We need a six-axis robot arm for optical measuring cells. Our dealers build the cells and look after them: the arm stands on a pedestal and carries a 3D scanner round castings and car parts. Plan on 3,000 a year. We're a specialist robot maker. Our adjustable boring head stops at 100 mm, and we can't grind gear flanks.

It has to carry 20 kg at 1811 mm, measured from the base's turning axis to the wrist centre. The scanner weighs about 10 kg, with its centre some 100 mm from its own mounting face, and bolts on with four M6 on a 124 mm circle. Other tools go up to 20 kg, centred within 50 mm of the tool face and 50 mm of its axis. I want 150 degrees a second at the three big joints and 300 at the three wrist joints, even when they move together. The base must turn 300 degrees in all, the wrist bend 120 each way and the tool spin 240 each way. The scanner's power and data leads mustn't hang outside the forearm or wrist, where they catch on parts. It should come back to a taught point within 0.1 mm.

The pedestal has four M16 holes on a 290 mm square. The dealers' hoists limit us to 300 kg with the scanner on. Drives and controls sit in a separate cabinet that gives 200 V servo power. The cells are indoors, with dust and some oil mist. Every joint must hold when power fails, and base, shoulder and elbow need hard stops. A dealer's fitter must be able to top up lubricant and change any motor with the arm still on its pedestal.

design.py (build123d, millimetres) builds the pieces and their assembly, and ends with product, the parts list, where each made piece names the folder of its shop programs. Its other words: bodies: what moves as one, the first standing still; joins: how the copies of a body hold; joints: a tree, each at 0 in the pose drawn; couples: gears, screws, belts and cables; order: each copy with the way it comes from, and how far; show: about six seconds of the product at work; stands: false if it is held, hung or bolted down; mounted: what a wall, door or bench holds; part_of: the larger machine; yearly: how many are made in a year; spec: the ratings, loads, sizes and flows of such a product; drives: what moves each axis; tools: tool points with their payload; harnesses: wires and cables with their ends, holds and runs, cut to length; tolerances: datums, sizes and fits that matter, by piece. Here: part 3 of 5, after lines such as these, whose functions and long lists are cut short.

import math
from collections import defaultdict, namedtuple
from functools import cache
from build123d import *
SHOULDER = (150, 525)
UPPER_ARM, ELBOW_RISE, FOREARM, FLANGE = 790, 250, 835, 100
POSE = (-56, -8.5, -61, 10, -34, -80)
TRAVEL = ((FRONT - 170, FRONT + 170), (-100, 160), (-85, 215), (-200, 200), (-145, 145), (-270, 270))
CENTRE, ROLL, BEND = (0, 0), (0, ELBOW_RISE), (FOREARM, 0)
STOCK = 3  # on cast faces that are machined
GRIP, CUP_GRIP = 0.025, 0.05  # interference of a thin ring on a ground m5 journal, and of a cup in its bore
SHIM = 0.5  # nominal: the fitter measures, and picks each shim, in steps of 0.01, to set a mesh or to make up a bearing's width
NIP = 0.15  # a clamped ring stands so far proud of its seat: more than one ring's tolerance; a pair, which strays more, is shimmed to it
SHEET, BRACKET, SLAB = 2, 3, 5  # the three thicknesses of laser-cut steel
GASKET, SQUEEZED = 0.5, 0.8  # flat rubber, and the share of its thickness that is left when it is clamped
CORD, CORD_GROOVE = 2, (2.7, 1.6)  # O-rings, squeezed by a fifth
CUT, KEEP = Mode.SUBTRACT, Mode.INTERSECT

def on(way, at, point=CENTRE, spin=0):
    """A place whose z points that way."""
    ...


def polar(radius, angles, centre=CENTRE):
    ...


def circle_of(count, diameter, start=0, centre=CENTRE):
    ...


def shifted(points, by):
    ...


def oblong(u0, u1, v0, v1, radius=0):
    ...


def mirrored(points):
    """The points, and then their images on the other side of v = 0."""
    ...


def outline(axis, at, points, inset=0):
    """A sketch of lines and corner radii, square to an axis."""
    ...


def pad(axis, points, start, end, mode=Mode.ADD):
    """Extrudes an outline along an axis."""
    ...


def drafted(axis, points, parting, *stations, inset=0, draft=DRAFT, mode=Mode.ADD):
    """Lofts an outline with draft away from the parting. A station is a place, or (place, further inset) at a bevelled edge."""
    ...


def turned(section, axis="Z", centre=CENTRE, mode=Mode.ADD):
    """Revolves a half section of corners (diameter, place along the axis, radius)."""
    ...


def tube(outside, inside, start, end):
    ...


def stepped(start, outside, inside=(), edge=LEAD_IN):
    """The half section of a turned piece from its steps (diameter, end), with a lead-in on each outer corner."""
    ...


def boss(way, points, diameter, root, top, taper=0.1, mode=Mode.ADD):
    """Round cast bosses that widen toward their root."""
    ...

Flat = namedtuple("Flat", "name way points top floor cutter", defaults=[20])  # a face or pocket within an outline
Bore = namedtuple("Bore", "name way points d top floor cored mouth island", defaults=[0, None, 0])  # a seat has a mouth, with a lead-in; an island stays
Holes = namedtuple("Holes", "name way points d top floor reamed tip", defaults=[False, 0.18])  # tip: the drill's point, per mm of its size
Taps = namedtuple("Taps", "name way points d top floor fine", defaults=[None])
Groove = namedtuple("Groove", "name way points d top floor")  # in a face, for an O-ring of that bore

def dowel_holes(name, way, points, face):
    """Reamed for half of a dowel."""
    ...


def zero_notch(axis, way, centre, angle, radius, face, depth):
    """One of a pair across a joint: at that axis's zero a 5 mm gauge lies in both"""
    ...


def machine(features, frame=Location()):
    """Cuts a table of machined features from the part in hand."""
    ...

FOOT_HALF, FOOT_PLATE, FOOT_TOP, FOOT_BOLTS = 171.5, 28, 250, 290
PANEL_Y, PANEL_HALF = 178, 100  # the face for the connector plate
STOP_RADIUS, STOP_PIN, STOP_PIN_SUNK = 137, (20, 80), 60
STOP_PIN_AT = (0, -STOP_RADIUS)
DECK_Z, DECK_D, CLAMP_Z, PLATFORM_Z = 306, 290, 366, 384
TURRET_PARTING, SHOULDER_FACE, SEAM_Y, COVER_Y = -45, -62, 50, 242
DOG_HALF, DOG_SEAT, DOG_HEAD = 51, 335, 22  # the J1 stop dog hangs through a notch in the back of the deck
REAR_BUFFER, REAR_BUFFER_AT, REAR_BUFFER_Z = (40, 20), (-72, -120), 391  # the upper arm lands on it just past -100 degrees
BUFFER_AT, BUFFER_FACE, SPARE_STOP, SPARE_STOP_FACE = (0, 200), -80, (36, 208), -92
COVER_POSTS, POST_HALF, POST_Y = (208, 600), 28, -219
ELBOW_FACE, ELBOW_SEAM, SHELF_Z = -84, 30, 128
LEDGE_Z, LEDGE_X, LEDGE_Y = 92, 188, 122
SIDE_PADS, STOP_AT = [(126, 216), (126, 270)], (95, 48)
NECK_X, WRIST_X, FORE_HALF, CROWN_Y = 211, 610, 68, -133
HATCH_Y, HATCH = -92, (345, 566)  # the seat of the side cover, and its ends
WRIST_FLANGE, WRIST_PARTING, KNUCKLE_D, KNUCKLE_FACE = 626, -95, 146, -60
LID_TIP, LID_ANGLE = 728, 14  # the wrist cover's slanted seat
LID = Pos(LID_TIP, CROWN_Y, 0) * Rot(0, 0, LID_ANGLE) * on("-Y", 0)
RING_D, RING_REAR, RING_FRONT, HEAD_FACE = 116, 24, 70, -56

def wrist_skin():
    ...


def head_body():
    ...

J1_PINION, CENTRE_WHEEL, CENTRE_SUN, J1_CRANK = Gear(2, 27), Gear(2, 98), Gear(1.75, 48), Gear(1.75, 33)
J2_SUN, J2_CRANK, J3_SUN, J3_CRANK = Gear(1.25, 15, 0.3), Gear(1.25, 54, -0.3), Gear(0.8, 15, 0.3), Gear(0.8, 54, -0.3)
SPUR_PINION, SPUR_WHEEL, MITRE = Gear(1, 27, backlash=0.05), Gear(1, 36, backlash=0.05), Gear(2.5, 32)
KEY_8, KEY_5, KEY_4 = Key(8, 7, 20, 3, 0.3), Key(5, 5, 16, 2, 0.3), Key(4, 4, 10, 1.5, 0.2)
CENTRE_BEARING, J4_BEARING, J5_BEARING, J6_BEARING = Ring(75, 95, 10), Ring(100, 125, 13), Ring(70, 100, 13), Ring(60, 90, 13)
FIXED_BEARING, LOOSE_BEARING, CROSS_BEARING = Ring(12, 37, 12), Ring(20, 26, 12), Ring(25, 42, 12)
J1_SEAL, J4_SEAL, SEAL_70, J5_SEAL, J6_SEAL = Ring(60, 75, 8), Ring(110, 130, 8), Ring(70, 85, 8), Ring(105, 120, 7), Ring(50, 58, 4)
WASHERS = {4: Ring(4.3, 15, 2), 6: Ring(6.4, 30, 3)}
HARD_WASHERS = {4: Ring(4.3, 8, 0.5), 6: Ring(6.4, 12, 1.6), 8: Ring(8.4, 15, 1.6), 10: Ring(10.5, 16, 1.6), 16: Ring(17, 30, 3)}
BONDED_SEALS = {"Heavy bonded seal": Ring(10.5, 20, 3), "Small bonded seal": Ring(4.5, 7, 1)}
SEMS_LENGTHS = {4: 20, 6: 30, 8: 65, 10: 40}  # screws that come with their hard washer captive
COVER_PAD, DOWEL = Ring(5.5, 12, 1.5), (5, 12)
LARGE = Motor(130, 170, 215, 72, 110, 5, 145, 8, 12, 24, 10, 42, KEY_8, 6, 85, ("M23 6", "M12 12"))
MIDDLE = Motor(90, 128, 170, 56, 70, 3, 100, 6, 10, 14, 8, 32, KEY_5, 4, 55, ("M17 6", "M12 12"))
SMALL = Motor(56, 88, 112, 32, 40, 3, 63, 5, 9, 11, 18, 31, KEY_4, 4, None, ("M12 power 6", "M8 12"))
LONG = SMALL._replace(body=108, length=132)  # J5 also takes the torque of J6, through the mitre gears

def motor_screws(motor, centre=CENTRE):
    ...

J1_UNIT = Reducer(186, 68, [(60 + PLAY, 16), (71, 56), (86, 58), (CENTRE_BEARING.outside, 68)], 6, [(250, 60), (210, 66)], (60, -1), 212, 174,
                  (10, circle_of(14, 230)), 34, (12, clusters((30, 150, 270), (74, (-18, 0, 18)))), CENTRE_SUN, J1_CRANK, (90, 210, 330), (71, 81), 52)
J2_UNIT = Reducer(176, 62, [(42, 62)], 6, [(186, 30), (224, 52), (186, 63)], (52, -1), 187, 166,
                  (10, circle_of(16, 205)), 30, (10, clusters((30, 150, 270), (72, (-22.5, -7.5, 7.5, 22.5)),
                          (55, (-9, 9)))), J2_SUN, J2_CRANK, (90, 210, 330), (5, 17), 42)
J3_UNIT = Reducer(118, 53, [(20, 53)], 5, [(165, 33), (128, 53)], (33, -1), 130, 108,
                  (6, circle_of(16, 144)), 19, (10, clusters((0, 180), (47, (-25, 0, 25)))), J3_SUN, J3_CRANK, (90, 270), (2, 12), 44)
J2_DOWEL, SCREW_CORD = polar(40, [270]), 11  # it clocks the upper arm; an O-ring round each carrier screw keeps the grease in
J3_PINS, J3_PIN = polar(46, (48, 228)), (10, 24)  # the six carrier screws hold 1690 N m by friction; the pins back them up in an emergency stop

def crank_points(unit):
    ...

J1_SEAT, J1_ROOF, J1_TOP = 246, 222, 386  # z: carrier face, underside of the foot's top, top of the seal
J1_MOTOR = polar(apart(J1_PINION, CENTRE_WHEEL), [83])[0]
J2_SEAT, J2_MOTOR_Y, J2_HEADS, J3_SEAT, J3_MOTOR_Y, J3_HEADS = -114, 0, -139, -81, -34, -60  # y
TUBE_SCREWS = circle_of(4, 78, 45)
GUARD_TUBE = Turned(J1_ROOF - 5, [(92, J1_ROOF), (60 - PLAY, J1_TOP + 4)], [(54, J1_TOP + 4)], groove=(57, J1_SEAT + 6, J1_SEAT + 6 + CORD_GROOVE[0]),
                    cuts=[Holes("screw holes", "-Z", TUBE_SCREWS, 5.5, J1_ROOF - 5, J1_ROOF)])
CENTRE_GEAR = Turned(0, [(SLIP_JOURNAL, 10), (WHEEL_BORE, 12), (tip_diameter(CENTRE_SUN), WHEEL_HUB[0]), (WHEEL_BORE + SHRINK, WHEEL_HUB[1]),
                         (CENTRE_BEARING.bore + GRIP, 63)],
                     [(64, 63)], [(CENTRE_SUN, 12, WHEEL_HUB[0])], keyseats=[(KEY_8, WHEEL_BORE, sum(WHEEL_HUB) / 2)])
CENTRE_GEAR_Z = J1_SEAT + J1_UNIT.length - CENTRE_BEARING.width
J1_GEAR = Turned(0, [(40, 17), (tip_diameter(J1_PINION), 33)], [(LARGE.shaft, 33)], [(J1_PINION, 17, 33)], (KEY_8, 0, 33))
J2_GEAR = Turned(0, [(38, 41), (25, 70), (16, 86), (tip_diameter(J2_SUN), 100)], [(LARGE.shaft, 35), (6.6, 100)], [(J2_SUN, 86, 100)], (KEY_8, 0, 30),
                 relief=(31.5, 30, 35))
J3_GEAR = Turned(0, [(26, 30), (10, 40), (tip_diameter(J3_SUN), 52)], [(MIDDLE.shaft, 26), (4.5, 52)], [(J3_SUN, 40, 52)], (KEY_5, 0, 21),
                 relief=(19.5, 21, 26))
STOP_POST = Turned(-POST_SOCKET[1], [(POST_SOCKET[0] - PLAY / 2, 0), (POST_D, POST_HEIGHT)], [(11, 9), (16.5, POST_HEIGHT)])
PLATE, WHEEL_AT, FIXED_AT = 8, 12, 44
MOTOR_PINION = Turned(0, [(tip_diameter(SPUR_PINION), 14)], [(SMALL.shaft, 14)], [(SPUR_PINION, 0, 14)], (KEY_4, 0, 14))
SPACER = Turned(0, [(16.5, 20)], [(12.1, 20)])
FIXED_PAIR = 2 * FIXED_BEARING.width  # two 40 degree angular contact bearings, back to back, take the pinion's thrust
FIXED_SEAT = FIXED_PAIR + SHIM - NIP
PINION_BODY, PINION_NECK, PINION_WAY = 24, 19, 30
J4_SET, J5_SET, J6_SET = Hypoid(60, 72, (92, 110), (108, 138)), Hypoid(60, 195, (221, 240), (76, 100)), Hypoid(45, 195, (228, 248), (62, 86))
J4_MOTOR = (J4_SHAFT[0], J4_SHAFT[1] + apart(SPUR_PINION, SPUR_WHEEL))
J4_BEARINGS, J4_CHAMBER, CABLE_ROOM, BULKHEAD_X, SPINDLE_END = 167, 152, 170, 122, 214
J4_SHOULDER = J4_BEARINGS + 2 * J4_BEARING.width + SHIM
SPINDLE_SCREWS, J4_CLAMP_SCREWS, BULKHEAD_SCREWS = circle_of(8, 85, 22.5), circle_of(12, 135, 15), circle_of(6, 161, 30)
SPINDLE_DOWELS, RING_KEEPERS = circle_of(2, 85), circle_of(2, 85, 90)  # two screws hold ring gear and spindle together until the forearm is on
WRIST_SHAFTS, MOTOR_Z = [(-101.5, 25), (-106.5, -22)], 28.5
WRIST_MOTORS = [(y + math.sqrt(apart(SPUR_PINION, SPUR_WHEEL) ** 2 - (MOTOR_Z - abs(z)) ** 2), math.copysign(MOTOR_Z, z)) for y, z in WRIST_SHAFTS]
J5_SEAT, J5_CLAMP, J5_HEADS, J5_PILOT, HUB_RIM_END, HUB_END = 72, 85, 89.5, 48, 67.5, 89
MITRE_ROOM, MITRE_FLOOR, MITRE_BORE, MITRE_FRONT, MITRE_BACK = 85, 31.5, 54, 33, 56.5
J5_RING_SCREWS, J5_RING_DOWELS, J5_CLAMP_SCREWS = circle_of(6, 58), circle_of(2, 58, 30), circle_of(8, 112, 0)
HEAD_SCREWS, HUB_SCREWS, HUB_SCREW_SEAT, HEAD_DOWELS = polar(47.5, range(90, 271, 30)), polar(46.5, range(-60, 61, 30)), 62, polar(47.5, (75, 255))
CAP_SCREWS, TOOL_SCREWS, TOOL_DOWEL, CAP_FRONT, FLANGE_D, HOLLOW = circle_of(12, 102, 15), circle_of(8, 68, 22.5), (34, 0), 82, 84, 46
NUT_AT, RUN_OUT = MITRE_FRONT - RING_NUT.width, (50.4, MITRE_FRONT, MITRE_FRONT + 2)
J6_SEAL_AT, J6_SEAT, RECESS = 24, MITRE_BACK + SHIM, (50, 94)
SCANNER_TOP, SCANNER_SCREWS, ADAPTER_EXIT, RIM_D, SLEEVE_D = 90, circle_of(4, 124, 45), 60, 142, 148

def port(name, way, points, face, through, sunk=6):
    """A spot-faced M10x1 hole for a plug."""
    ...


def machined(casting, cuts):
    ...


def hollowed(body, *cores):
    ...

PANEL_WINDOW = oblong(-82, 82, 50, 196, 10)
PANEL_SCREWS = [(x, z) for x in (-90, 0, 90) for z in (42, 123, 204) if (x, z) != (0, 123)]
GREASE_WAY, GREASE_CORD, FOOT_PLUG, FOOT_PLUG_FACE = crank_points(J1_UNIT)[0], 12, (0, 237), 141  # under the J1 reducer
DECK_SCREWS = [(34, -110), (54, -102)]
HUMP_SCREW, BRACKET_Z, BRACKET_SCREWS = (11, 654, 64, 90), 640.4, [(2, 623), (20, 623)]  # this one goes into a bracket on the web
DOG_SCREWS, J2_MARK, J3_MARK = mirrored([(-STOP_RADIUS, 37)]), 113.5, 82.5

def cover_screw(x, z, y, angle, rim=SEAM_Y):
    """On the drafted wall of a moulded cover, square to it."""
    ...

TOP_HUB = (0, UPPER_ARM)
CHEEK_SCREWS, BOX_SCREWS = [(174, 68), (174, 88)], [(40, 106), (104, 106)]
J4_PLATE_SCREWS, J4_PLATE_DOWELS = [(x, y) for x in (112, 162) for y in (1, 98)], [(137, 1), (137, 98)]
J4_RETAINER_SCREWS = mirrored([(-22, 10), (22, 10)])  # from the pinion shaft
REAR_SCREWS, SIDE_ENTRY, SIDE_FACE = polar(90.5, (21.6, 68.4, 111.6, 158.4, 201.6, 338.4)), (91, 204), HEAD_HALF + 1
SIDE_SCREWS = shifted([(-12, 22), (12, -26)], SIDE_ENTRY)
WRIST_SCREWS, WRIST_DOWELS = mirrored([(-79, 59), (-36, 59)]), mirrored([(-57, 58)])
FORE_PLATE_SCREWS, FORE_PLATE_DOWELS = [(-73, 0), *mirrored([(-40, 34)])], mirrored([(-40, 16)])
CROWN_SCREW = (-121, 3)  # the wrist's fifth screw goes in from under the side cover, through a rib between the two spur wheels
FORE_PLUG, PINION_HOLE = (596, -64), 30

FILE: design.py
# ---------------------------------------------------------------- wrist housing, its cover and the wrist head
WRIST_RETAINER_SCREWS = [(-101, 49), (-104, 1.5), (-104, -46)]  # in line with the two bearings
NEEDLE_FLOOR = HATCH[1] - NIP + J5_SET.loose_at + LOOSE_BEARING.width
LID_START, LID_SEAT = 14, 3.5
LID_CENTRE = ((FOREARM - LID_TIP) / math.cos(math.radians(LID_ANGLE)), 0)
RIM_ANGLES, LID_TAIL = (-93, -55, -18, 18, 55, 93), [(76, 56.5, 3), (50, 47.5, 60), (LID_START + 1, 32, 18)]
LID_SCREWS = [(27, 0), *mirrored([(34, 34)]), *((LID_CENTRE[0] + u / math.cos(math.radians(LID_ANGLE)), v) for u, v in polar(67, RIM_ANGLES))]
LID_PLUG, LID_PLUG_FACE, LID_PLUG_BOSS, LID_PLUG_PAD = (87, 51), 9, 19, 15
WRIST_CUTS = [
    Flat("root face", "-X", oblong(-165, 5, -100, 100, 26), WRIST_X - STOCK, WRIST_X, 50),
    Bore("fixed bearings", "-X", WRIST_SHAFTS, FIXED_BEARING.outside, WRIST_X, WRIST_X + FIXED_SEAT, 0, WRIST_X),
    Bore("way in for the needle bearings", "-X", WRIST_SHAFTS, PINION_WAY, WRIST_X + FIXED_SEAT, WRIST_X + 32),
    Holes("needle bearings", "-X", WRIST_SHAFTS, LOOSE_BEARING.outside - CUP_GRIP, WRIST_X + 32, NEEDLE_FLOOR, True, 0.3),
    Holes("pinion passages", "-X", WRIST_SHAFTS, 22, WRIST_X + 32, 790),
    Holes("screw holes", "-X", WRIST_SCREWS, 6.6, WRIST_X, WRIST_FLANGE + 3),
    dowel_holes("dowel holes", "-X", WRIST_DOWELS, WRIST_X),
    Taps("crown screw", "-X", [CROWN_SCREW], 8, WRIST_X, WRIST_X + 21.5),
    Taps("retainer screws", "-X", WRIST_RETAINER_SCREWS, 5, WRIST_X, WRIST_X + 12.5),
    Bore("inner face", "+Y", [BEND], 140, KNUCKLE_FACE + STOCK, KNUCKLE_FACE, 86),
    Bore("J5 seal", "+Y", [BEND], J5_SEAL.outside, KNUCKLE_FACE, KNUCKLE_FACE - J5_SEAL.width, 86, KNUCKLE_FACE),
    zero_notch("J5", "+Y", BEND, 180, 62.5, KNUCKLE_FACE, 3),
    Bore("room for the hub", "+Y", [BEND], 108, KNUCKLE_FACE - J5_SEAL.width, -68.5, 86),
    *[Flat("screw seats", "+Y", oblong(WRIST_FLANGE, WRIST_FLANGE + 14, side * 46, side * 82, 6.5), -26, -86, 12) for side in (1, -1)],
    Bore("gear chamber", "-Y", [BEND], 123, -126, NIP - J5_CLAMP, 86),
    Bore("J5 bearing", "-Y", [BEND], J5_BEARING.outside, NIP - J5_CLAMP, -J5_SEAT, 86, NIP - J5_CLAMP),
    Bore("bearing shoulder", "-Y", [BEND], 92, -J5_SEAT, -68, 86),
    Taps("clamp ring screws", "-Y", shifted(J5_CLAMP_SCREWS, BEND), 4, NIP - J5_CLAMP, 8.5 - J5_CLAMP)]
LID_SEAT_CUTS = [Flat("cover seat", "+Z", oblong(LID_START, 210, -95, 95, 11), 5, 0), Taps("cover screws", "+Z", LID_SCREWS, 4, 0, -7.6)]
LID_CUTS = [Flat("seat", "-Z", oblong(-20, 220, -105, 105, 26), -2, GASKET * SQUEEZED, 50),
            Holes("screw holes", "-Z", LID_SCREWS, 4.5, GASKET * SQUEEZED, LID_SEAT + 0.5), Bore("their heads", "+Z", LID_SCREWS[:3], 8, 12, LID_SEAT),
            *[Flat("notch for a head", "+Z", [(*p, 3.5) for r, angles in ((6, (a + 135, a - 135)), (13, (a - 19, a + 19)))
                                              for p in polar(r, angles, at)], 26, LID_SEAT, 6)
              for a, at in zip(RIM_ANGLES, LID_SCREWS[3:])],
            *port("oil port", "+Z", [LID_PLUG], LID_PLUG_FACE, 0, 17)[:2]]


@cache
def wrist_core():
    with BuildPart() as core:
        pad("X", mirrored([(-84, 40, 5), (-102, 58, 5), (-113, 49, 20), (-125, 24, 30)]), WRIST_X + 30, FOREARM)
        turned(tube(176, 0, -140, -50), "Y", BEND, CUT)
        turned([(0, -50), (86, -50), (86, -88), (114, -88, 4), (118, -140), (0, -140)], "Y", BEND)
        for shaft in WRIST_SHAFTS:
            turned(tube(17, 0, WRIST_X - 10, 790), "X", shaft)
    return core.part


@cache
def wrist_outside():
    with BuildPart() as part:
        add(wrist_skin())
        extrude(LID * outline("Z", STOCK, oblong(0, 220, -90, 90)), 60, dir=Plane(LID).z_dir, mode=CUT)
    return part.part


def make_wrist_housing():
    with BuildPart() as part:
        add(hollowed(wrist_outside(), wrist_core()))
        machine(WRIST_CUTS)
        machine(LID_SEAT_CUTS, LID)
    return part.part


@cache
def lid_casting():
    with BuildPart() as dome:
        turned([(0, -80), (123, -80), (121, -93.5), (106, -98), (104, -112, 8), (88, -127, 6), (0, -127)], "Y", BEND)
    with BuildPart() as room:
        add(LID.inverse() * dome.part)
        boss("-Z", [LID_PLUG], LID_PLUG_BOSS, 30, 1.5, 0.05, CUT)  # walls the plug's recess off from the oil
    with BuildPart() as skin:
        add(wrist_skin())
        loft([outline("Y", y, mirrored([(LID_TIP, tail), front]))  # the flat face runs back from the knuckle to the tail
              for y, tail, front in ((CROWN_Y - 1, 19, (823, 43)), (-108, 42, (817, 67.5)))])
    with BuildPart() as part:
        add(LID.inverse() * skin.part)
        boss("+Z", [LID_PLUG], LID_PLUG_PAD, 0, LID_PLUG_FACE + 2, 0.05)  # carries the plug's sealing ring where the skin falls away
        add(room.part, mode=CUT)
        boss("+Z", LID_SCREWS[1:3] + LID_SCREWS[3::5], 10.5, -3, LID_SEAT + 1.5, 0.05)
        drafted("Z", mirrored([(220, 90, 0), (90, 90, 0), *LID_TAIL]), -2, -2, 60, mode=KEEP)
    return part.part


def make_wrist_cover():
    return machined(lid_casting(), LID_CUTS)


HEAD_SCREW_SEAT, RING_PLUG = HEAD_FACE + 14, (46, 0)
ANVIL_PORT_FACE = -24.5  # through this port a pin backs the cross shaft while the J6 ring gear is pressed on
CAP_SEAT = RING_FRONT - NIP  # the cap bears on the bearing's split outer ring alone, and an O-ring round that ring keeps the oil in
CAP_CORD_FLOOR = RING_FRONT - CORD_GROOVE[1]
HEAD_CUTS = [
    Flat("hub face", "-Y", oblong(-90, 105, -90, 90, 26), HEAD_FACE - 4, HEAD_FACE, 50),
    Bore("hub pilot and gear room", "-Y", [CENTRE], MITRE_ROOM, HEAD_FACE, -MITRE_FLOOR, 0, HEAD_FACE),
    zero_notch("J5", "-Y", CENTRE, 180, 54.5, HEAD_FACE, 8),
    Flat("front face", "+X", oblong(-90, 90, -90, 90, 26), RING_FRONT + 4, CAP_SEAT, 50),
    Bore("room for the cap's O-ring", "+X", [CENTRE], J6_BEARING.outside + 2 * CORD + 1, CAP_SEAT, CAP_CORD_FLOOR, 76),
    Bore("J6 bearing", "+X", [CENTRE], J6_BEARING.outside, CAP_CORD_FLOOR, J6_SEAT, 76, CAP_CORD_FLOOR),
    Bore("gear room", "+X", [CENTRE], MITRE_ROOM - 0.5, J6_SEAT, NUT_AT - 0.5, 46),
    Bore("J6 seal", "+X", [CENTRE], J6_SEAL.outside, NUT_AT - 0.5, J6_SEAL_AT, 46, NUT_AT - 0.5),
    Bore("sleeve hole", "+X", [CENTRE], 52, J6_SEAL_AT, 19, 46),
    Taps("cap screws", "+X", CAP_SCREWS, 4, CAP_SEAT, RING_FRONT - 9.5),
    Holes("hub screws", "-Y", HEAD_SCREWS, 4.5, HEAD_FACE, HEAD_SCREW_SEAT + 1),
    Taps("screws from the hub", "-Y", HUB_SCREWS, 4, HEAD_FACE, HEAD_FACE + 10.2),
    dowel_holes("hub dowels", "-Y", HEAD_DOWELS, HEAD_FACE),
    Bore("heads of the hub screws", "+Y", HEAD_SCREWS, 8.3, -22, HEAD_SCREW_SEAT),
    *port("oil drain", "+Y", [RING_PLUG], RING_D / 2 - 3, 40)[:2],
    *port("anvil port", "+Y", [CENTRE], ANVIL_PORT_FACE, -MITRE_FLOOR, 3)[:2]]
HEAD_TAPS = [Taps("holes for a hose clip", way, [(52, -22)], 4, side * 55, side * 47) for way, side in (("+Z", 1), ("-Z", -1))]


@cache
def head_core():
    with BuildPart() as core:
        turned([(0, 15), (46, 15), (46, 32), (78, 32, 3), (78, 80), (0, 80)], "X")
        turned([(0, -70), (MITRE_ROOM - 2 * STOCK, -70), (MITRE_ROOM - 2 * STOCK, -MITRE_FLOOR - STOCK, 3), (0, -MITRE_FLOOR - STOCK)], "Y")
    return core.part


def make_wrist_head():
    return machined(hollowed(head_body(), head_core()), HEAD_CUTS + HEAD_TAPS)


# ---------------------------------------------------------------- motor plates
Milled = namedtuple("Milled", "outline cuts")  # the motors sit on the upper face
MOTOR_CORD = 46
J4_PLATE = Milled(oblong(102, 172, -6, 105), [
    Bore("motor pilot", "+Z", [J4_MOTOR], SMALL.pilot, PLATE, -0.5, 0, PLATE), Taps("motor screws", "+Z", motor_screws(SMALL, J4_MOTOR), 5, PLATE, -1.7),
    Groove("O-ring groove", "+Z", [J4_MOTOR], MOTOR_CORD, PLATE, PLATE - CORD_GROOVE[1]),
    Holes("screw holes", "+Z", J4_PLATE_SCREWS, 5.5, PLATE, 0), Holes("dowel holes", "+Z", J4_PLATE_DOWELS, DOWEL[0], PLATE, -0.5, True)])
PLATE_MOTORS = [(y, -z) for y, z in WRIST_MOTORS]
FORE_PLATE = Milled(oblong(-103.7, -33.7, -56.5, 56.5), [  # of the motors' bores only the pinions' holes go through: they end inside the land that the plate seals on
    Bore("motor pilots", "+Z", PLATE_MOTORS, SMALL.pilot, PLATE, PLATE - SMALL.spigot - 0.5, 0, PLATE),
    Bore("pinion holes", "+Z", PLATE_MOTORS, PINION_HOLE, PLATE - SMALL.spigot - 0.5, -0.5),
    Taps("screws", "+Z", [p for motor in PLATE_MOTORS for p in motor_screws(SMALL, motor)] + FORE_PLATE_SCREWS, 5, PLATE, -1.7),
    Groove("O-ring grooves", "+Z", PLATE_MOTORS, MOTOR_CORD, PLATE, PLATE - CORD_GROOVE[1]),
    Holes("dowel holes", "+Z", FORE_PLATE_DOWELS, 5, PLATE, -0.5, True)])


def make_motor_plate(plate):
    with BuildPart() as part:
        pad("Z", plate.outline, 0, PLATE)
        machine(plate.cuts)
    return part.part


# ================================================================ sheet pieces
# The outline runs anticlockwise. holes: (points, diameter). A flange folds up from the edge that starts at that corner of
# the outline; its holes and windows are measured along that edge and out from the bend. ears: it is so much longer at each end.
BEND_R, FLANGE_CORNER = 6, 5
SETBACK = BEND_R + BRACKET
Sheet = namedtuple("Sheet", "thickness outline holes windows flanges radius", defaults=[(), (), BEND_R])
Flange = namedtuple("Flange", "edge length holes windows ears", defaults=[(), (), (0, 0)])


def tie_slots(places, across, turn=False):
    """Pairs of slots for the cable ties."""
    slots = [oblong(u - 3.5, u + 3.5, v - 2, v + 2, 1) for u in places for v in across]
    return [[(v, u, r) for u, v, r in slot] for slot in slots] if turn else slots


CHANNEL_Y, CHANNEL, TONGUES, ARM_TIES = -241, (160, 650), (84, 724), (106, 132, 250, 560, 678, 704)
CHANNEL_HALF, SPARE_HOLES = POST_HALF - BEND_R, (COVER_POSTS[0] + 20, COVER_POSTS[1] - 20)
CABLE_COVER = Sheet(BRACKET, mirrored([(TONGUES[0], -25, 6), (148, -25, 6), (152, -20, 2), (CHANNEL[0], -20, 1.5), (CHANNEL[0], -CHANNEL_HALF),
                                       (CHANNEL[1], -CHANNEL_HALF),
                                       (CHANNEL[1], -20, 1.5), (658, -20, 2), (662, -25, 6), (TONGUES[1], -25, 6)]),
                    [(mirrored([(TONGUES[0] + 8, v) for v in (12, 19)]), 3.5)], tie_slots(ARM_TIES, (-12, 12)),
                    [Flange(edge, 25, [([(abs(z - start), POST_Y - CHANNEL_Y - SETBACK) for z in places], d) for places, d in ((COVER_POSTS, 7), (SPARE_HOLES, 4))])
                     for edge, start in zip((4, 14), CHANNEL)])
TURRET_CLAMP = Sheet(BRACKET, [(-13, -92), (-13, -176), (1, -176, 4), (21, -124, 8), (68, -116, 6), (68, -92, 6)], [(DECK_SCREWS, 9)], [],
                     [Flange(0, 25, [], tie_slots((48, 66), (8, 19)))])
# Its tip meets the pin on the foot at 171.6 degrees either way. It stands the 18 kN of J1's peak torque. In an overrun its tapered blade yields
DOG_ROOT, DOG_TIP, DOG_TAPER = 33, 20, 45
STOP_DOG = Sheet(20, mirrored([(-DOG_HEAD, -DOG_HALF, 3), (0, -DOG_HALF, 2), (0, -DOG_ROOT / 2, 5), (DOG_TAPER, -DOG_TIP / 2, 20),
                               (DOG_SEAT - FOOT_TOP - 2, -DOG_TIP / 2, 2)]), [])
DOG_HOLES = Holes("screw holes", "-X", [(y, STOP_DOG.thickness / 2) for _, y in DOG_SCREWS], 12.5, -DOG_HEAD, 0)
COVER_BRACKET = Sheet(SLAB, [(-17, 0), (17, 0), (17, 26, 4), (-17, 26, 4)], [([(x - HUMP_SCREW[0], BRACKET_Z - z) for x, z in BRACKET_SCREWS], 5.5)],
                      [], [Flange(0, 14)], SLAB)
BRACKET_AT = on("+Y", SEAM_Y, (HUMP_SCREW[0], BRACKET_Z))
BRACKET_TAP = BRACKET_AT.inverse() * cover_screw(*HUMP_SCREW)
FOOT_TIE = 84
FOOT_CLAMP = Sheet(SLAB, [(16, -27), (-16, -27), (-16, -30), (-20.5, -30), (-20.5, -19, 2), (-37, -19, 5), (-37, -46, 5), (37, -46, 5), (37, -19, 5),
                          (20.5, -19, 2), (20.5, -30), (16, -30)],
                   [(TUBE_SCREWS[2:], 5.5)], [], [Flange(0, 136, [], tie_slots([GUARD_TUBE.start - 2 * SLAB - FOOT_TIE], (7, 25), True))], SLAB)
ELBOW_CLAMP = Sheet(BRACKET, [(LEDGE_X, -102), (LEDGE_X, -54), (164, -54, 6), (164, -102, 6)], [([(x, -z) for x, z in CHEEK_SCREWS], 6.6)], [],
                    [Flange(0, 42, [], tie_slots((11, 31), (12, 36), True))])
BOX_LEFT, BOX_RIGHT, BOX_BOTTOM, BOX_DEPTH, BOX_EAR = 147, -27, 47, 106, 7.6
EE_SOCKET, AIR_PORT = (94, 46), (94, -4)  # x, z on the box's left side

MOTOR_BOX = Sheet(BRACKET, [(BOX_LEFT, -92), (BOX_LEFT, BOX_BOTTOM - 2), (BOX_LEFT - 2, BOX_BOTTOM), (BOX_RIGHT + 2, BOX_BOTTOM),
                            (BOX_RIGHT, BOX_BOTTOM - 2), (BOX_RIGHT, -36),
                            (28, -36, 10), (28, -116, 5), (118, -116, 8), (138, -92, 3)], [([(y, -z) for y, z in BOX_SCREWS], 6.6)], [],
                  [Flange(0, BOX_DEPTH, [([(92 - z, LEDGE_X - BEND_R - x)], d) for (x, z), d in ((EE_SOCKET, 20.5), (AIR_PORT, 14.5))],
                          tie_slots([10], (48, 64, 80, 96)), (0, BOX_EAR)),
                   Flange(2, BOX_DEPTH, ears=(BOX_EAR, BOX_EAR)), Flange(4, BOX_DEPTH, ears=(BOX_EAR, 0))])
REAR_PLATE = Sheet(SHEET, mirrored([(91, 36, 5), (36, 90, 5), (-36, 90, 5), (-91, 36, 5)]), [(REAR_SCREWS, 4.5), ([CENTRE], 44)])
SIDE_PLATE = Sheet(SHEET, oblong(-21, 21, -34, 34, 3), [([(x - SIDE_ENTRY[0], SIDE_ENTRY[1] - z) for x, z in SIDE_SCREWS], 4.5), ([CENTRE], 20)])
J4_CLAMP = Sheet(SLAB, 150, [(J4_CLAMP_SCREWS, 5), ([CENTRE], 117)])  # it holds the J4 bearings against the tilt of the forearm
J5_CLAMP_RING = Sheet(BRACKET, 122, [(J5_CLAMP_SCREWS, 4.5), ([CENTRE], 92)])
J4_RING_SHIM = Sheet(SHIM, 107, [(SPINDLE_SCREWS + RING_KEEPERS, 6.6), (SPINDLE_DOWELS, 5.3), ([CENTRE], SEAL_70.bore + 0.3)])
J5_RING_SHIM = Sheet(SHIM, 82, [(J5_RING_SCREWS, 5.5), (J5_RING_DOWELS, 5.3), ([CENTRE], J5_PILOT + 0.3)])
J4_RETAINER = Sheet(SLAB, oblong(-28.5, 28.5, -20.5, 20.5, 11.5), [(J4_RETAINER_SCREWS, 5.5), ([CENTRE], PINION_WAY)])  # the two retainers take the hypoid pinions' thrust
WRIST_RETAINER = Sheet(SLAB, [(-76, 36, 8), (-101, 58.5, 8), (-122, 34.5, 13), (-122, 18.5, 8), (-112.5, 6.5, 5), (-112.5, -2, 5), (-126, -12.5, 8),
                              (-126, -31.5, 13), (-106, -55.5, 8), (-76, -39, 8)], [(WRIST_RETAINER_SCREWS, 5.5), (WRIST_SHAFTS, PINION_WAY)])
BULKHEAD_GASKET = Sheet(GASKET, CABLE_ROOM - 0.5, [(BULKHEAD_SCREWS, 4.5), ([CENTRE], J4_CHAMBER + 0.5)])
LID_GASKET = Sheet(GASKET, mirrored([(184.5, 30, 70), (141, 72, 66), (95, 72, 44), *LID_TAIL]), [(LID_SCREWS, 4.5), ([LID_CENTRE], 124)])
# the connector plate, seen from behind the foot
PANEL = oblong(2 - PANEL_HALF, PANEL_HALF - 2, -212, -34, 6)
PANEL_HOLES = [(x, -z) for x, z in PANEL_SCREWS]
SOCKETS, BATTERY_AT, BATTERY_SCREWS = [(0, -73), (-32, -170)], (50, -152), mirrored([(0, 35)])
# Heavy-duty housings of size 24 and size 10: half the length of the cut-out, and of the screws' pattern
SOCKET_SIZES = [(56, 65), (33, 41.5)]
SOCKET_SCREWS = [[p[:2] for p in oblong(-half, half, -16, 16)] for _, half in SOCKET_SIZES]
SCANNER_IN, AIR_IN, EARTH_AT = (-14, -122), (-60, -122), (72, -104)
CONNECTOR_PLATE = Sheet(SLAB, PANEL, [(PANEL_HOLES, 5.5), ([SCANNER_IN], 20.5), ([AIR_IN], 14.5)],
                        [*(shifted(oblong(-half, half, -17.5, 17.5, 2), at) for at, (half, _) in zip(SOCKETS, SOCKET_SIZES)),
                         shifted(oblong(-28.5, 28.5, -28.5, 28.5, 4), BATTERY_AT)])
PANEL_TAPS = Taps("socket, battery and earth screws", "+Z", [*(p for at, screws in zip(SOCKETS, SOCKET_SCREWS) for p in shifted(screws, at)),
        *shifted(BATTERY_SCREWS, BATTERY_AT), EARTH_AT], 4, SLAB, -1.5)
PANEL_GASKET = Sheet(1, PANEL, [(PANEL_HOLES, 5.5)], [[(x, -z, r) for x, z, r in PANEL_WINDOW]])


def flange_frame(sheet, flange):
    """x along the flange's edge and -y outward; and the edge's length."""
    a, b = (Vector(sheet.outline[(flange.edge + k) % len(sheet.outline)][:2]) for k in (0, 1))
    return Plane(a, x_dir=b - a, z_dir=(0, 0, 1)).location, (b - a).length


def leg_outline(flange, width):
    start, end = -flange.ears[0], width + flange.ears[1]
    return [(start, 0), (start, flange.length, FLANGE_CORNER), (end, flange.length, FLANGE_CORNER), (end, 0)]


def pierced(shape, holes, windows):
    with BuildSketch(mode=Mode.PRIVATE) as sketch:
        add(outline("Z", 0, shape)) if isinstance(shape, list) else Circle(shape / 2)
        for points, d in holes:
            with Locations(*points):
                Circle(d / 2, mode=CUT)
        for window in windows:
            add(outline("Z", 0, window), mode=CUT)
    return sketch.sketch


def make_sheet(sheet, cuts=(), cut_frame=Location()):
    t = sheet.thickness
    with BuildPart() as part:
        extrude(pierced(*sheet[1:4]), t, dir=(0, 0, 1))
        for flange in sheet.flanges:
            frame, width = flange_frame(sheet, flange)
            revolve(frame * outline("Y", 0, oblong(0, width, 0, t)), Axis((0, 0, t + sheet.radius), (-1, 0, 0)).located(frame), 90)
            leg = frame * Pos(0, -sheet.radius, t + sheet.radius) * Rot(90, 0, 0)
            extrude(leg * pierced(leg_outline(flange, width), flange.holes, flange.windows), t, dir=Plane(leg).z_dir)
        machine(cuts, cut_frame)
    return part.part


# ================================================================ other bought units
def make_stud_buffer(d, height):
    """Rubber bonded to a steel plate with an M8 stud."""
    with BuildPart() as part:
        turned(stepped(-23, [(8, 0), (d, height)], edge=1))
    return part.part


def make_grommet(hole, bore, panel):
    with BuildPart() as part:
        turned(stepped(-2, [(hole + 4, 0), (hole, panel), (hole + 4, panel + 2)], [(bore, panel + 2)]))
    return part.part


def make_panel_unit(flange, body, behind, ahead, screws):
    """A flanged socket or battery case that stands through the connector plate."""
    with BuildPart() as part:
        pad("Z", oblong(-flange[0], flange[0], -flange[1], flange[1], 4), 0, 4)
        pad("Z", oblong(-body[0], body[0], -body[1], body[1], 5), -behind, ahead)
        machine([Holes("screw holes", "+Z", screws, 4.5, 4, 0)])
    return part.part


def make_socket(k):
    window, screws = SOCKET_SIZES[k]
    return make_panel_unit((screws + 5, 21.5), (window - 1, 17), 18, 26, SOCKET_SCREWS[k])


def make_bulkhead(thread, collar, ahead, mouth):
    """A round socket or air union, held by a nut behind the sheet."""
    with BuildPart() as part:
        turned(stepped(-12, [(thread, 0), (collar, 5), (collar - 5, ahead)]))
        machine([Bore("mouth", "+Z", [CENTRE], mouth, ahead, 4)])
    return part.part


# The scanner and its camera box, in the flange's frame: they look along +z.
SCANNER_BOTTOM, SCANNER_Z = 222, (-88, -6, 20, 122)  # z: back, frame, hood, front
CAMERA_X = (SCANNER_BOTTOM, SCANNER_BOTTOM + 9, 287, 296)
CAMERA_PLAN = [(116, -84, 8), (116, 80, 14), (44, 116, 14), (-44, 116, 14), (-116, 80, 14), (-116, -84, 8)]
SCANNER_BOSSES, CAMERA_SOCKETS = [(156, -75), (156, 75)], [(260, 70), (260, 10)]
SCANNER_SOCKETS = [p for centre in SCANNER_BOSSES for p in circle_of(2, 20, 180, centre)]
SCANNER_TAPS = [Taps("mounting holes", "-X", [p for p in SCANNER_SCREWS if p[1] * side > 0], 6, SCANNER_TOP, SCANNER_TOP + 10) for side in (-1, 1)]
SCANNER_MIDDLE, RAIL = (SCANNER_TOP + SCANNER_BOTTOM) / 2, 27
CAMERA_MIDDLE, FLASH_ROOF = (CAMERA_X[1] + CAMERA_X[2]) / 2, 20
FLASHES = [Plane((CAMERA_MIDDLE, side * 77, 106), x_dir=(1, 0, 0), z_dir=(0, side, 2)).location for side in (-1, 1)]  # on their ridges
FLASH_WINDOWS = [flash * Rot(0, side * FLASH_ROOF, 0) * Pos(side * 13, 0, 0) for flash in FLASHES for side in (-1, 1)]


def scanner_section(z, half, inset=0):
    """The sides bulge, and a rail stands out along each corner."""
    upper = [(SCANNER_TOP + x, half - y, r) for x, y, r in ((0, 20, 0), (-1.5, 18.5, 0), (-1.5, 9, 4), (RAIL, 1, 0), (RAIL + 2, 4, 0))]
    lower = [(2 * SCANNER_MIDDLE - x, y, r) for x, y, r in reversed(upper)]
    return outline("Z", z, mirrored([*upper, (SCANNER_MIDDLE, half + 1, 200), *lower]), inset)


def window_outline(z, inset=0):
    return outline("Z", z, mirrored([(SCANNER_TOP + 8, 119, 2), (SCANNER_MIDDLE, 134, 200), (SCANNER_BOTTOM - 8, 119, 2)]), inset)


def make_scanner_back():
    rear, front = SCANNER_Z[:2]
    with BuildPart() as grooves:
        with Locations(*[(SCANNER_MIDDLE + side * x, 0, (rear + front) / 2) for side in (-1, 1) for x in range(18, 36, 4)]):
            Box(1.6, 320, front - rear)
        loft([scanner_section(rear, 144, 1.5), scanner_section(front, 150, 1.5)], mode=CUT)
    with BuildPart() as part:
        loft([scanner_section(rear, 144), scanner_section(front, 150)])
        add(grooves.part, mode=CUT)
        with Locations(*[(x, side * 150, rear) for x in (SCANNER_TOP, SCANNER_BOTTOM) for side in (-1, 1)]):
            Box(2 * RAIL + 5, 44, 100, mode=CUT)  # the rails stop short
        gap = [(SCANNER_TOP - 2, rear - 2), (SCANNER_BOTTOM + 2, rear - 2), (SCANNER_BOTTOM + 2, rear + 51), (SCANNER_BOTTOM - 12, rear + 44),
               (SCANNER_BOTTOM - 12, rear + 14, 4), (SCANNER_TOP - 2, rear + 14)]
        extrude([outline("Y", y - 2.5, gap) for y in range(-117, 118, 9)], 5, dir=(0, 1, 0), mode=CUT)  # cooling fins
        for centre in SCANNER_BOSSES:
            turned(stepped(rear - 1, [(42, rear + 16)]), "Z", centre)
        for socket in SCANNER_SOCKETS:
            turned(stepped(rear - 6, [(15, rear + 2)]), "Z", socket)
        machine(SCANNER_TAPS[:1])
    return part.part


def make_scanner_frame():
    with BuildPart() as part:
        extrude(scanner_section(SCANNER_Z[1], 151), SCANNER_Z[2] - SCANNER_Z[1], dir=(0, 0, 1))
    return part.part


def make_scanner_hood():
    seam = SCANNER_Z[3] - 4
    with BuildPart() as part:
        loft([scanner_section(SCANNER_Z[2], 150), scanner_section(seam, 136.5)])
        extrude(scanner_section(seam, 136.5, 0.8), 1, dir=(0, 0, 1))
        extrude(scanner_section(seam + 1, 136.5), 3, dir=(0, 0, 1))  # bezel
        extrude(window_outline(SCANNER_Z[3]), 6, dir=(0, 0, -1), mode=CUT)
        machine(SCANNER_TAPS[1:])
    return part.part


def make_scanner_window():
    with BuildPart() as part:
        extrude(window_outline(SCANNER_Z[3] - 6, 1.2), 4, dir=(0, 0, 1))
        machine([Bore("projector and cameras", "+Z", [(172, y) for y in (-90, 0, 90)], 48, SCANNER_Z[3], SCANNER_Z[3] - 3)])
    return part.part


def make_camera_plate():
    with BuildPart() as part:
        loft([outline("X", x, CAMERA_PLAN, inset) for x, inset in ((0, 2), (2, 0), (7, 0), (9, 2))], ruled=True)
    return part.part


def make_camera_body():
    eaves = -26 * math.tan(math.radians(FLASH_ROOF))
    with BuildPart() as flash:
        pad("Y", [(0, 0), (26, eaves), (26, -14), (-26, -14), (-26, eaves)], -36, 36)
        pad("X", [(-25, 0), (25, 0), (35, -14), (-35, -14)], -26, 26, KEEP)
    with BuildPart() as part:
        extrude(outline("X", CAMERA_X[1], CAMERA_PLAN, 3), CAMERA_X[2] - CAMERA_X[1], dir=(1, 0, 0))
        with Locations(*FLASHES):
            add(flash.part)
        turned(stepped(108, [(52, 122)], [(26, 115), (36, 117), (45, 122)]), "Z", (CAMERA_MIDDLE, 0))  # lens
        with Locations(*[(CAMERA_MIDDLE, side * 113, 68) for side in (-1, 1)]):
            Box(60, 1.6, 0.8, mode=CUT)  # seam of the front
        with Locations(*[(CAMERA_MIDDLE, side * 34, 113) for side in (-1, 1)]):
            Box(44, 10, 2, mode=CUT)  # narrow windows beside the lens
        for socket in CAMERA_SOCKETS:
            turned(stepped(SCANNER_Z[0], [(18, -70)]), "Z", socket)
    return part.part


def make_flash_window():
    with BuildPart() as part:
        pad("Z", oblong(-10.5, 10.5, -23, 23, 1), 0, 1)
    return part.part


# ================================================================ assembly, in the fitter's order
# Cap screws are class 12.9. Screws and nuts are set with thread locker, which also seals the threads that open into oil; it isn't listed
# The dowelled or piloted faces of both motor plates, the wrist housing and the J5 hub get a film of flange sealant; it isn't listed
# Pressed seals and pins are drawn at their nominal size; as sold, a seal's rubber case is about 0.3 larger and a pin is m6
# J1 to J3 are filled with grease through their plugs, J4 and the wrist with oil; the fillings aren't listed
FOOT = Location()
TURRET = Rot(0, 0, POSE[0])
ARM = TURRET * Pos(SHOULDER[0], 0, SHOULDER[1]) * Rot(0, POSE[1], 0)
ELBOW = ARM * Pos(0, 0, UPPER_ARM) * Rot(0, -POSE[2], 0)
FORE = ELBOW * Pos(0, 0, ELBOW_RISE) * Rot(POSE[3], 0, 0)
WRIST = FORE * Pos(FOREARM, 0, 0) * Rot(0, -POSE[4], 0)
TOOL = WRIST * Pos(FLANGE, 0, 0) * Rot(POSE[5], 0, 0)
PLACES, BODIES, JOINS, JOINTS, COUPLES, DRIVES = defaultdict(list), defaultdict(list, foot=[]), [], [], [], []


def up(z):
    return Pos(0, 0, z)


def point(frame, *at):
    return [round(v, 3) for v in (frame * Pos(*at or (0, 0, 0))).position]


def heading(frame, *way):
    return [round(v, 6) for v in ((frame * Pos(*way or (0, 0, 1))).position - frame.position).normalized()]


def each(frame, way, at, points):
    return [frame * on(way, at, p) for p in points]


def copies(piece, body, places):
    names = []
    for place in places if isinstance(places, list) else [places]:
        PLACES[piece].append(place)
        names.append(f"{piece}-{len(PLACES[piece])}")
    BODIES[body] += names
    return names


def hinge(name, parent, body, place, travel=None):
    JOINTS.append({"name": name, "type": "hinge", "on": parent, "moves": body, "at": point(place), "axis": heading(place),
                   **({"range": travel} if travel else {})})


def meshed(place, gear, mate, mate_gear, contact=None):
    """Turns a gear's place until its teeth lie in the gaps of its mate."""
    def bearing(frame, target):
        seen = (frame.inverse() * Pos(contact or target.position)).position
        return math.degrees(math.atan2(seen.Y, seen.X))

    hand = -1 if Vector(heading(place)).dot(Vector(heading(mate))) < -0.5 else 1
    return place * Rot(0, 0, bearing(place, mate) + (180 + hand * bearing(mate, place) * mate_gear.teeth) / gear.teeth)


def geared(follows, drive, ratio, follower, driver, **more):
    COUPLES.append({"follows": follows, "drive": drive, "ratio": ratio, "between": [follower, driver], **more})


class Bench:
    """The steps of the robot, or of a group built aside. A piece comes along the z of its place: travel is negative if from below."""

    def __init__(self, name=None):
        self.name, self.steps = name, []

    def step(self, names, place, travel, way=(0, 0, 1)):
        self.steps.append({"put": names, "from": heading(place, *(v * travel for v in way)), "travel": abs(travel)})

    def put(self, piece, body, places, travel=30, pressed=None, way=(0, 0, 1)):
        names = copies(piece, body, places)
        self.step(names, PLACES[piece][-1], travel, way)
        JOINS.extend([name, pressed, "press"] for name in names if pressed)
        return names[0]

    def screws(self, d, length, body, places):
        return self.put(f"Screw M{d}x{length}", body, places, length + 5)

    def washered(self, d, length, body, place):
        self.put(f"Washer M{d}", body, place, 10)
        self.screws(d, length, body, place * up(WASHERS[d].width))

    def seated_screws(self, d, body, places):
        length = SEMS_LENGTHS[d]
        self.put(f"Sems screw M{d}x{length}", body, [p * up(HARD_WASHERS[d].width) for p in places], length + 5)

    def stop(self, buffer, body, place):
        post = self.put("Stop post", body, place)
        JOINS.append([self.put(buffer, body, place), post, "glue"])
        self.screws(10, 45, body, place * up(STOP_POST.inside[0][1]))

    def sealed_screws(self, seal, length, body, places):
        self.put(seal, body, places, 10)
        self.screws(int(BONDED_SEALS[seal].bore), length, body, [p * up(BONDED_SEALS[seal].width) for p in places])

    def dowels(self, body, mouths, piece):
        self.put("Dowel", body, [mouth * up(-DOWEL[1] / 2) for mouth in mouths], pressed=piece)

    def o_ring(self, bore, body, face, travel=10):
        self.put(f"O-ring {bore}", body, face * up(-CORD_GROOVE[1] / 2), travel)

    def retainer(self, piece, body, place, screws):
        self.put(piece, body, place * up(-SLAB), -FIXED_AT)
        self.screws(5, 16, body, each(place, "-Z", -SLAB, screws))

    def key(self, body, place, key, shaft, middle):
        self.put(f"Key {key.width}x{key.length}", body, place * on("+X", shaft / 2 + key.proud - key.height, (0, middle), 90), 8)

    def bearing(self, kind, turning, standing, place, travel, shaft=None, housing=None):
        rings = copies(kind + " inner ring", turning, place) + copies(kind + " outer ring", standing, place)
        self.step(rings, place, travel)
        JOINS.extend([ring, seat, "press"] for ring, seat in zip(rings, (shaft, housing)) if seat)

    def mount(self, group, place, travel, path=None):
        self.steps.append({"group": group.name, "steps": group.steps})
        self.step(["@" + group.name], place, travel)
        if path:
            self.steps[-1] = {"put": ["@" + group.name], "path": [[round(v * Vector(move).length, 3) for v in heading(place, *move)] for move in path]}


def motor(axis, kind, size, body, place, rotor_place):
    """A motor on the bench, with the key in its shaft."""
    bench, rotor = Bench(axis + " motor"), axis + " rotor"
    parts = copies(kind + " stator", body, place) + copies(kind + " rotor", rotor, rotor_place)
    bench.step(parts, place, 10)
    bench.key(rotor, rotor_place, size.key, size.shaft, (size.shoulder + size.tip) / 2)
    if size.cord:
        bench.o_ring(size.cord, body, place * up(size.spigot), size.tip)
    DRIVES.append({"joint": axis, "by": parts, "brake": True})
    return bench


def reducer(axis, unit, case_body, case_place, carrier_body, carrier_place, hand):
    """A reducer on the bench, with its O-rings."""
    bench = Bench(axis + " reducer")
    parts = copies(axis + " reducer case", case_body, case_place) + copies(axis + " reducer carrier", carrier_body, carrier_place)
    for k, at in enumerate(crank_points(unit), 1):
        crank, place = f"{axis} crank {k}", meshed(carrier_place * Pos(*at), unit.crank, carrier_place, unit.sun)
        parts += copies(axis + " crank gear", crank, place)
        hinge(crank, carrier_body, crank, place)
        geared(crank, axis, hand * unit.pins, parts[-1], parts[0], unit=True)
    bench.step(parts, carrier_place, 10)
    bench.o_ring(unit.case_cord, case_body, case_place * up(unit.seat[0]), 40)
    bench.o_ring(unit.carrier_cord, carrier_body, carrier_place * on("-Z", 0))
    return bench


def pinion_shaft(bench, axis, gears, body, place, housing):
    """The needle bearing and the seat's shim go in first; the hypoid pinion follows from behind, with shim, fixed bearings, spacer and key."""
    shaft, group = axis + " pinion shaft", Bench(axis + " pinion")
    bench.put("Needle bearing", body, place * up(gears.loose_at), -gears.loose_at, housing)
    bench.put("Pinion seat shim", body, place * up(FIXED_AT + FIXED_PAIR), -70)
    pinion = group.put(axis + " hypoid pinion", shaft, place)
    group.put("Pinion shim", shaft, place * up(FIXED_AT + FIXED_PAIR), -70)
    for k in (1, 0):
        group.bearing("Fixed bearing", shaft, body, place * up(FIXED_AT + k * FIXED_BEARING.width), -70)
    group.put("Wheel spacer", shaft, place * up(FIXED_AT - SPACER.outside[0][1]), -FIXED_AT)
    group.key(shaft, place, KEY_4, FIXED_BEARING.bore, WHEEL_AT + 6.5)
    bench.mount(group, place, -gears.head[1])
    hinge(shaft, body, shaft, place)
    return pinion


def spur_stage(bench, axis, body, shaft_place, motor_place):
    """Puts the wheel on the pinion shaft, and gives the motor with its pinion."""
    shaft, rotor = axis + " pinion shaft", axis + " rotor"
    wheel = bench.put("Spur wheel", shaft, shaft_place * up(WHEEL_AT), -20)
    bench.put("Shaft nut", shaft, shaft_place * up(WHEEL_AT - 5), -10)
    turned_to = meshed(motor_place, SPUR_PINION, shaft_place, SPUR_WHEEL)
    unit = motor(axis, *(("J5 motor", LONG) if axis == "J5" else ("Wrist motor", SMALL)), body, motor_place, turned_to)
    pinion = unit.put("Spur pinion", rotor, turned_to * up(SMALL.shoulder), 20)
    unit.washered(4, 10, rotor, turned_to * up(SMALL.shoulder + MOTOR_PINION.outside[0][1]))
    hinge(rotor, body, rotor, motor_place)
    geared(rotor, shaft, -SPUR_WHEEL.teeth / SPUR_PINION.teeth, pinion, wheel)
    return unit


def bolt_motor(bench, unit, size, length, body, place, path=None):
    if not size.cord:
        bench.o_ring(MOTOR_CORD, body, place * on("-Z", 0))
    bench.mount(unit, place, -120, path)
    bench.screws(size.screw, length, body, each(place, "-Z", -size.flange, motor_screws(size)))


LINKS = ("foot", "turret", "upper arm", "elbow", "forearm", "wrist", "flange")
for n, (frame, way) in enumerate(zip((TURRET, ARM, ELBOW, FORE, WRIST, TOOL), ("+Z", "+Y", "-Y", "+X", "-Y", "+X"))):
    hinge(f"J{n + 1}", LINKS[n], LINKS[n + 1], frame * on(way, 0), [end - POSE[n] for end in TRAVEL[n]])
robot = Bench()

# J1: the reducer goes under the turret, and both onto the foot
robot.put("Foot", "foot", FOOT)
robot.put("Stop pin", "foot", on("+Z", FOOT_TOP - STOP_PIN_SUNK, STOP_PIN_AT), 35, "Foot-1")
robot.o_ring(GREASE_CORD, "foot", on("+Z", J1_SEAT, GREASE_WAY))
waist, gear_at = Bench("waist"), up(CENTRE_GEAR_Z)
waist.put("Turret", "turret", TURRET)
waist.put("Seal 60", "turret", TURRET * on("-Z", J1_TOP - 5), -90, "Turret-1")
unit = reducer("J1", J1_UNIT, "turret", TURRET * up(J1_SEAT), "foot", up(J1_SEAT), 1)
rings = copies("J1 input bearing inner ring", "centre gear", gear_at) + copies("J1 input bearing outer ring", "foot", gear_at)
unit.steps[0]["put"] += rings  # the reducer comes with this bearing, which lies under its crank gears
cluster = Bench("centre gear")
cluster.put("Centre gear", "centre gear", gear_at)
cluster.key("centre gear", gear_at, *CENTRE_GEAR.keyseats[0])
cluster.put("Centre wheel", "centre gear", gear_at, 45, "Centre gear-1")
unit.mount(cluster, gear_at, 40)
unit.bearing("Centre bearing", "centre gear", "turret", gear_at * up(CENTRE_GEAR.outside[-2][1]), 15, shaft="Centre gear-1")
waist.mount(unit, TURRET, -90)
waist.screws(10, 40, "turret", each(TURRET, "-Z", J1_SEAT + J1_UNIT.under_head, J1_UNIT.case_screws[1]))
waist.put("Stop dog", "turret", TURRET * on("+X", -STOP_RADIUS - STOP_DOG.thickness / 2, (0, DOG_SEAT), -90), -30)
waist.screws(12, 40, "turret", each(TURRET, "+Z", DOG_SEAT + DOG_HEAD, DOG_SCREWS))
waist.put("J2 rear buffer", "turret", TURRET * on("+Z", REAR_BUFFER_Z, REAR_BUFFER_AT))
robot.mount(waist, FOOT, 40)
robot.screws(12, 40, "foot", each(FOOT, "-Z", J1_ROOF, J1_UNIT.carrier_screws[1]))
guard = Bench("guard tube")
guard.put("Guard tube", "foot", FOOT)
guard.put(f"O-ring {GUARD_TUBE.groove[0]}", "foot", up(sum(GUARD_TUBE.groove[1:]) / 2), 140)
robot.mount(guard, FOOT, -180)
robot.screws(5, 12, "foot", each(FOOT, "-Z", GUARD_TUBE.start, TUBE_SCREWS[:2]))
robot.put("Foot clamp", "foot", on("-Z", GUARD_TUBE.start, spin=180))
robot.screws(5, 16, "foot", each(FOOT, "-Z", GUARD_TUBE.start - SLAB, TUBE_SCREWS[2:]))
hinge("centre gear", "foot", "centre gear", gear_at)
geared("centre gear", "J1 crank 1", -J1_CRANK.teeth / CENTRE_SUN.teeth, "Centre gear-1", "J1 crank gear-1")
MOTOR_AT = {"J1": TURRET * on("-Z", PLATFORM_Z, J1_MOTOR), "J2": TURRET * on("-Y", J2_MOTOR_Y, SHOULDER, 180), "J3": ELBOW * on("-Y", J3_MOTOR_Y),
            "J4": ELBOW * on("+Z", LEDGE_Z - PLATE, J4_MOTOR), "J5": FORE * on("+X", HATCH[1] - PLATE, WRIST_MOTORS[0], -90),
            "J6": FORE * on("+X", HATCH[1] - PLATE, WRIST_MOTORS[1], 180)}
rotor_at = meshed(MOTOR_AT["J1"], J1_PINION, gear_at, CENTRE_WHEEL)
unit = motor("J1", "Large motor", LARGE, "turret", MOTOR_AT["J1"], rotor_at)
unit.put("J1 pinion", "J1 rotor", rotor_at * up(LARGE.shoulder), 40)
unit.washered(6, 16, "J1 rotor", rotor_at * up(LARGE.shoulder + J1_GEAR.outside[-1][1]))
bolt_motor(robot, unit, LARGE, 25, "turret", MOTOR_AT["J1"], [(0, 0, -62), (0, -150, 0)])
hinge("J1 rotor", "turret", "J1 rotor", MOTOR_AT["J1"])
# The centre gear's turns count against the foot. The motor rides on the turret and sees one more, which is put into this ratio of 98:27
centre_turns = J1_UNIT.pins * J1_CRANK.teeth / CENTRE_SUN.teeth
geared("J1 rotor", "centre gear", CENTRE_WHEEL.teeth / J1_PINION.teeth * (centre_turns + 1) / centre_turns, "J1 pinion-1", "Centre wheel-1")

# J2
carrier_at, case_at = ARM * on("+Y", J2_SEAT, spin=180), TURRET * on("+Y", J2_SEAT, SHOULDER)
robot.mount(reducer("J2", J2_UNIT, "turret", case_at, "upper arm", carrier_at, -1), case_at, -30)
robot.screws(10, 35, "turret", each(case_at, "-Z", J2_UNIT.under_head, J2_UNIT.case_screws[1]))
rotor_at = ARM * on("-Y", J2_MOTOR_Y, spin=180)
unit = motor("J2", "Large motor", LARGE, "turret", MOTOR_AT["J2"], rotor_at)
unit.put("J2 input gear", "J2 rotor", rotor_at * up(LARGE.shoulder), 40)
unit.screws(6, 80, "J2 rotor", rotor_at * up(LARGE.shoulder + J2_GEAR.outside[-1][1]))
bolt_motor(robot, unit, LARGE, 25, "turret", MOTOR_AT["J2"])
hinge("J2 rotor", "upper arm", "J2 rotor", carrier_at)  # it runs in its stator on the turret; its turns count against the carrier
geared("J2 rotor", "J2 crank 1", -J2_CRANK.teeth / J2_SUN.teeth, "J2 input gear-1", "J2 crank gear-1")
arm = Bench("upper arm")
arm.put("Upper arm", "upper arm", ARM)
arm.dowels("upper arm", each(ARM, "+Y", J2_SEAT, J2_DOWEL), "Upper arm-1")
arm.put(f"O-ring {SCREW_CORD}", "upper arm", each(ARM, "+Y", J2_SEAT - CORD_GROOVE[1] / 2, J2_UNIT.carrier_screws[1]))
arm.stop("J2 buffer", "upper arm", ARM * on("+Y", BUFFER_FACE, BUFFER_AT))
robot.mount(arm, carrier_at, -60)
# 50 kN each: at a friction of 0.15 they hold 8900 N m, against 6600 in an emergency stop
robot.seated_screws(10, "upper arm", each(ARM, "-Y", J2_HEADS, J2_UNIT.carrier_screws[1]))

# J3
carrier_at, case_at = ELBOW * on("-Y", J3_SEAT), ARM * on("-Y", J3_SEAT, TOP_HUB)
robot.mount(reducer("J3", J3_UNIT, "upper arm", case_at, "elbow", carrier_at, -1), case_at, -40)
robot.screws(6, 25, "upper arm", each(case_at, "-Z", J3_UNIT.under_head, J3_UNIT.case_screws[1]))
elbow = Bench("elbow")
elbow.put("Elbow housing", "elbow", ELBOW)
elbow.stop("J3 buffer", "elbow", ELBOW * on("-Y", ELBOW_FACE, STOP_AT))
elbow.put("Carrier pin", "elbow", each(ELBOW, "-Y", J3_SEAT + J3_PIN[1] / 2, J3_PINS), pressed="Elbow housing-1")
robot.mount(elbow, carrier_at, -40)
robot.sealed_screws("Heavy bonded seal", 40, "elbow", each(ELBOW, "+Y", J3_HEADS, J3_UNIT.carrier_screws[1]))  # 40 kN each: 180 MPa under the washer
unit = motor("J3", "Elbow motor", MIDDLE, "elbow", MOTOR_AT["J3"], MOTOR_AT["J3"])
unit.put("J3 input gear", "J3 rotor", MOTOR_AT["J3"] * up(MIDDLE.shoulder))
unit.screws(4, 35, "J3 rotor", MOTOR_AT["J3"] * up(MIDDLE.shoulder + J3_GEAR.outside[-1][1]))
bolt_motor(robot, unit, MIDDLE, 25, "elbow", MOTOR_AT["J3"])
hinge("J3 rotor", "elbow", "J3 rotor", carrier_at)
geared("J3 rotor", "J3 crank 1", -J3_CRANK.teeth / J3_SUN.teeth, "J3 input gear-1", "J3 crank gear-1")

# J4
fixed_at, rolling_at = ELBOW * on("+X", 0, ROLL), FORE * on("+X", 0)
robot.put("J4 seat shim", "elbow", fixed_at * up(J4_SHOULDER - SHIM), -130)
# The pair is pressed into the warmed housing. While the spindle is pressed in, a tube through the clamp ring backs the inner rings.
for k in (1, 0):
    robot.bearing("J4 bearing", "forearm", "elbow", fixed_at * up(J4_BEARINGS + k * J4_BEARING.width), -130, "J4 spindle-1", "Elbow housing-1")
robot.put("J4 clamp ring", "elbow", fixed_at * up(J4_BEARINGS - J4_CLAMP.thickness), -110)
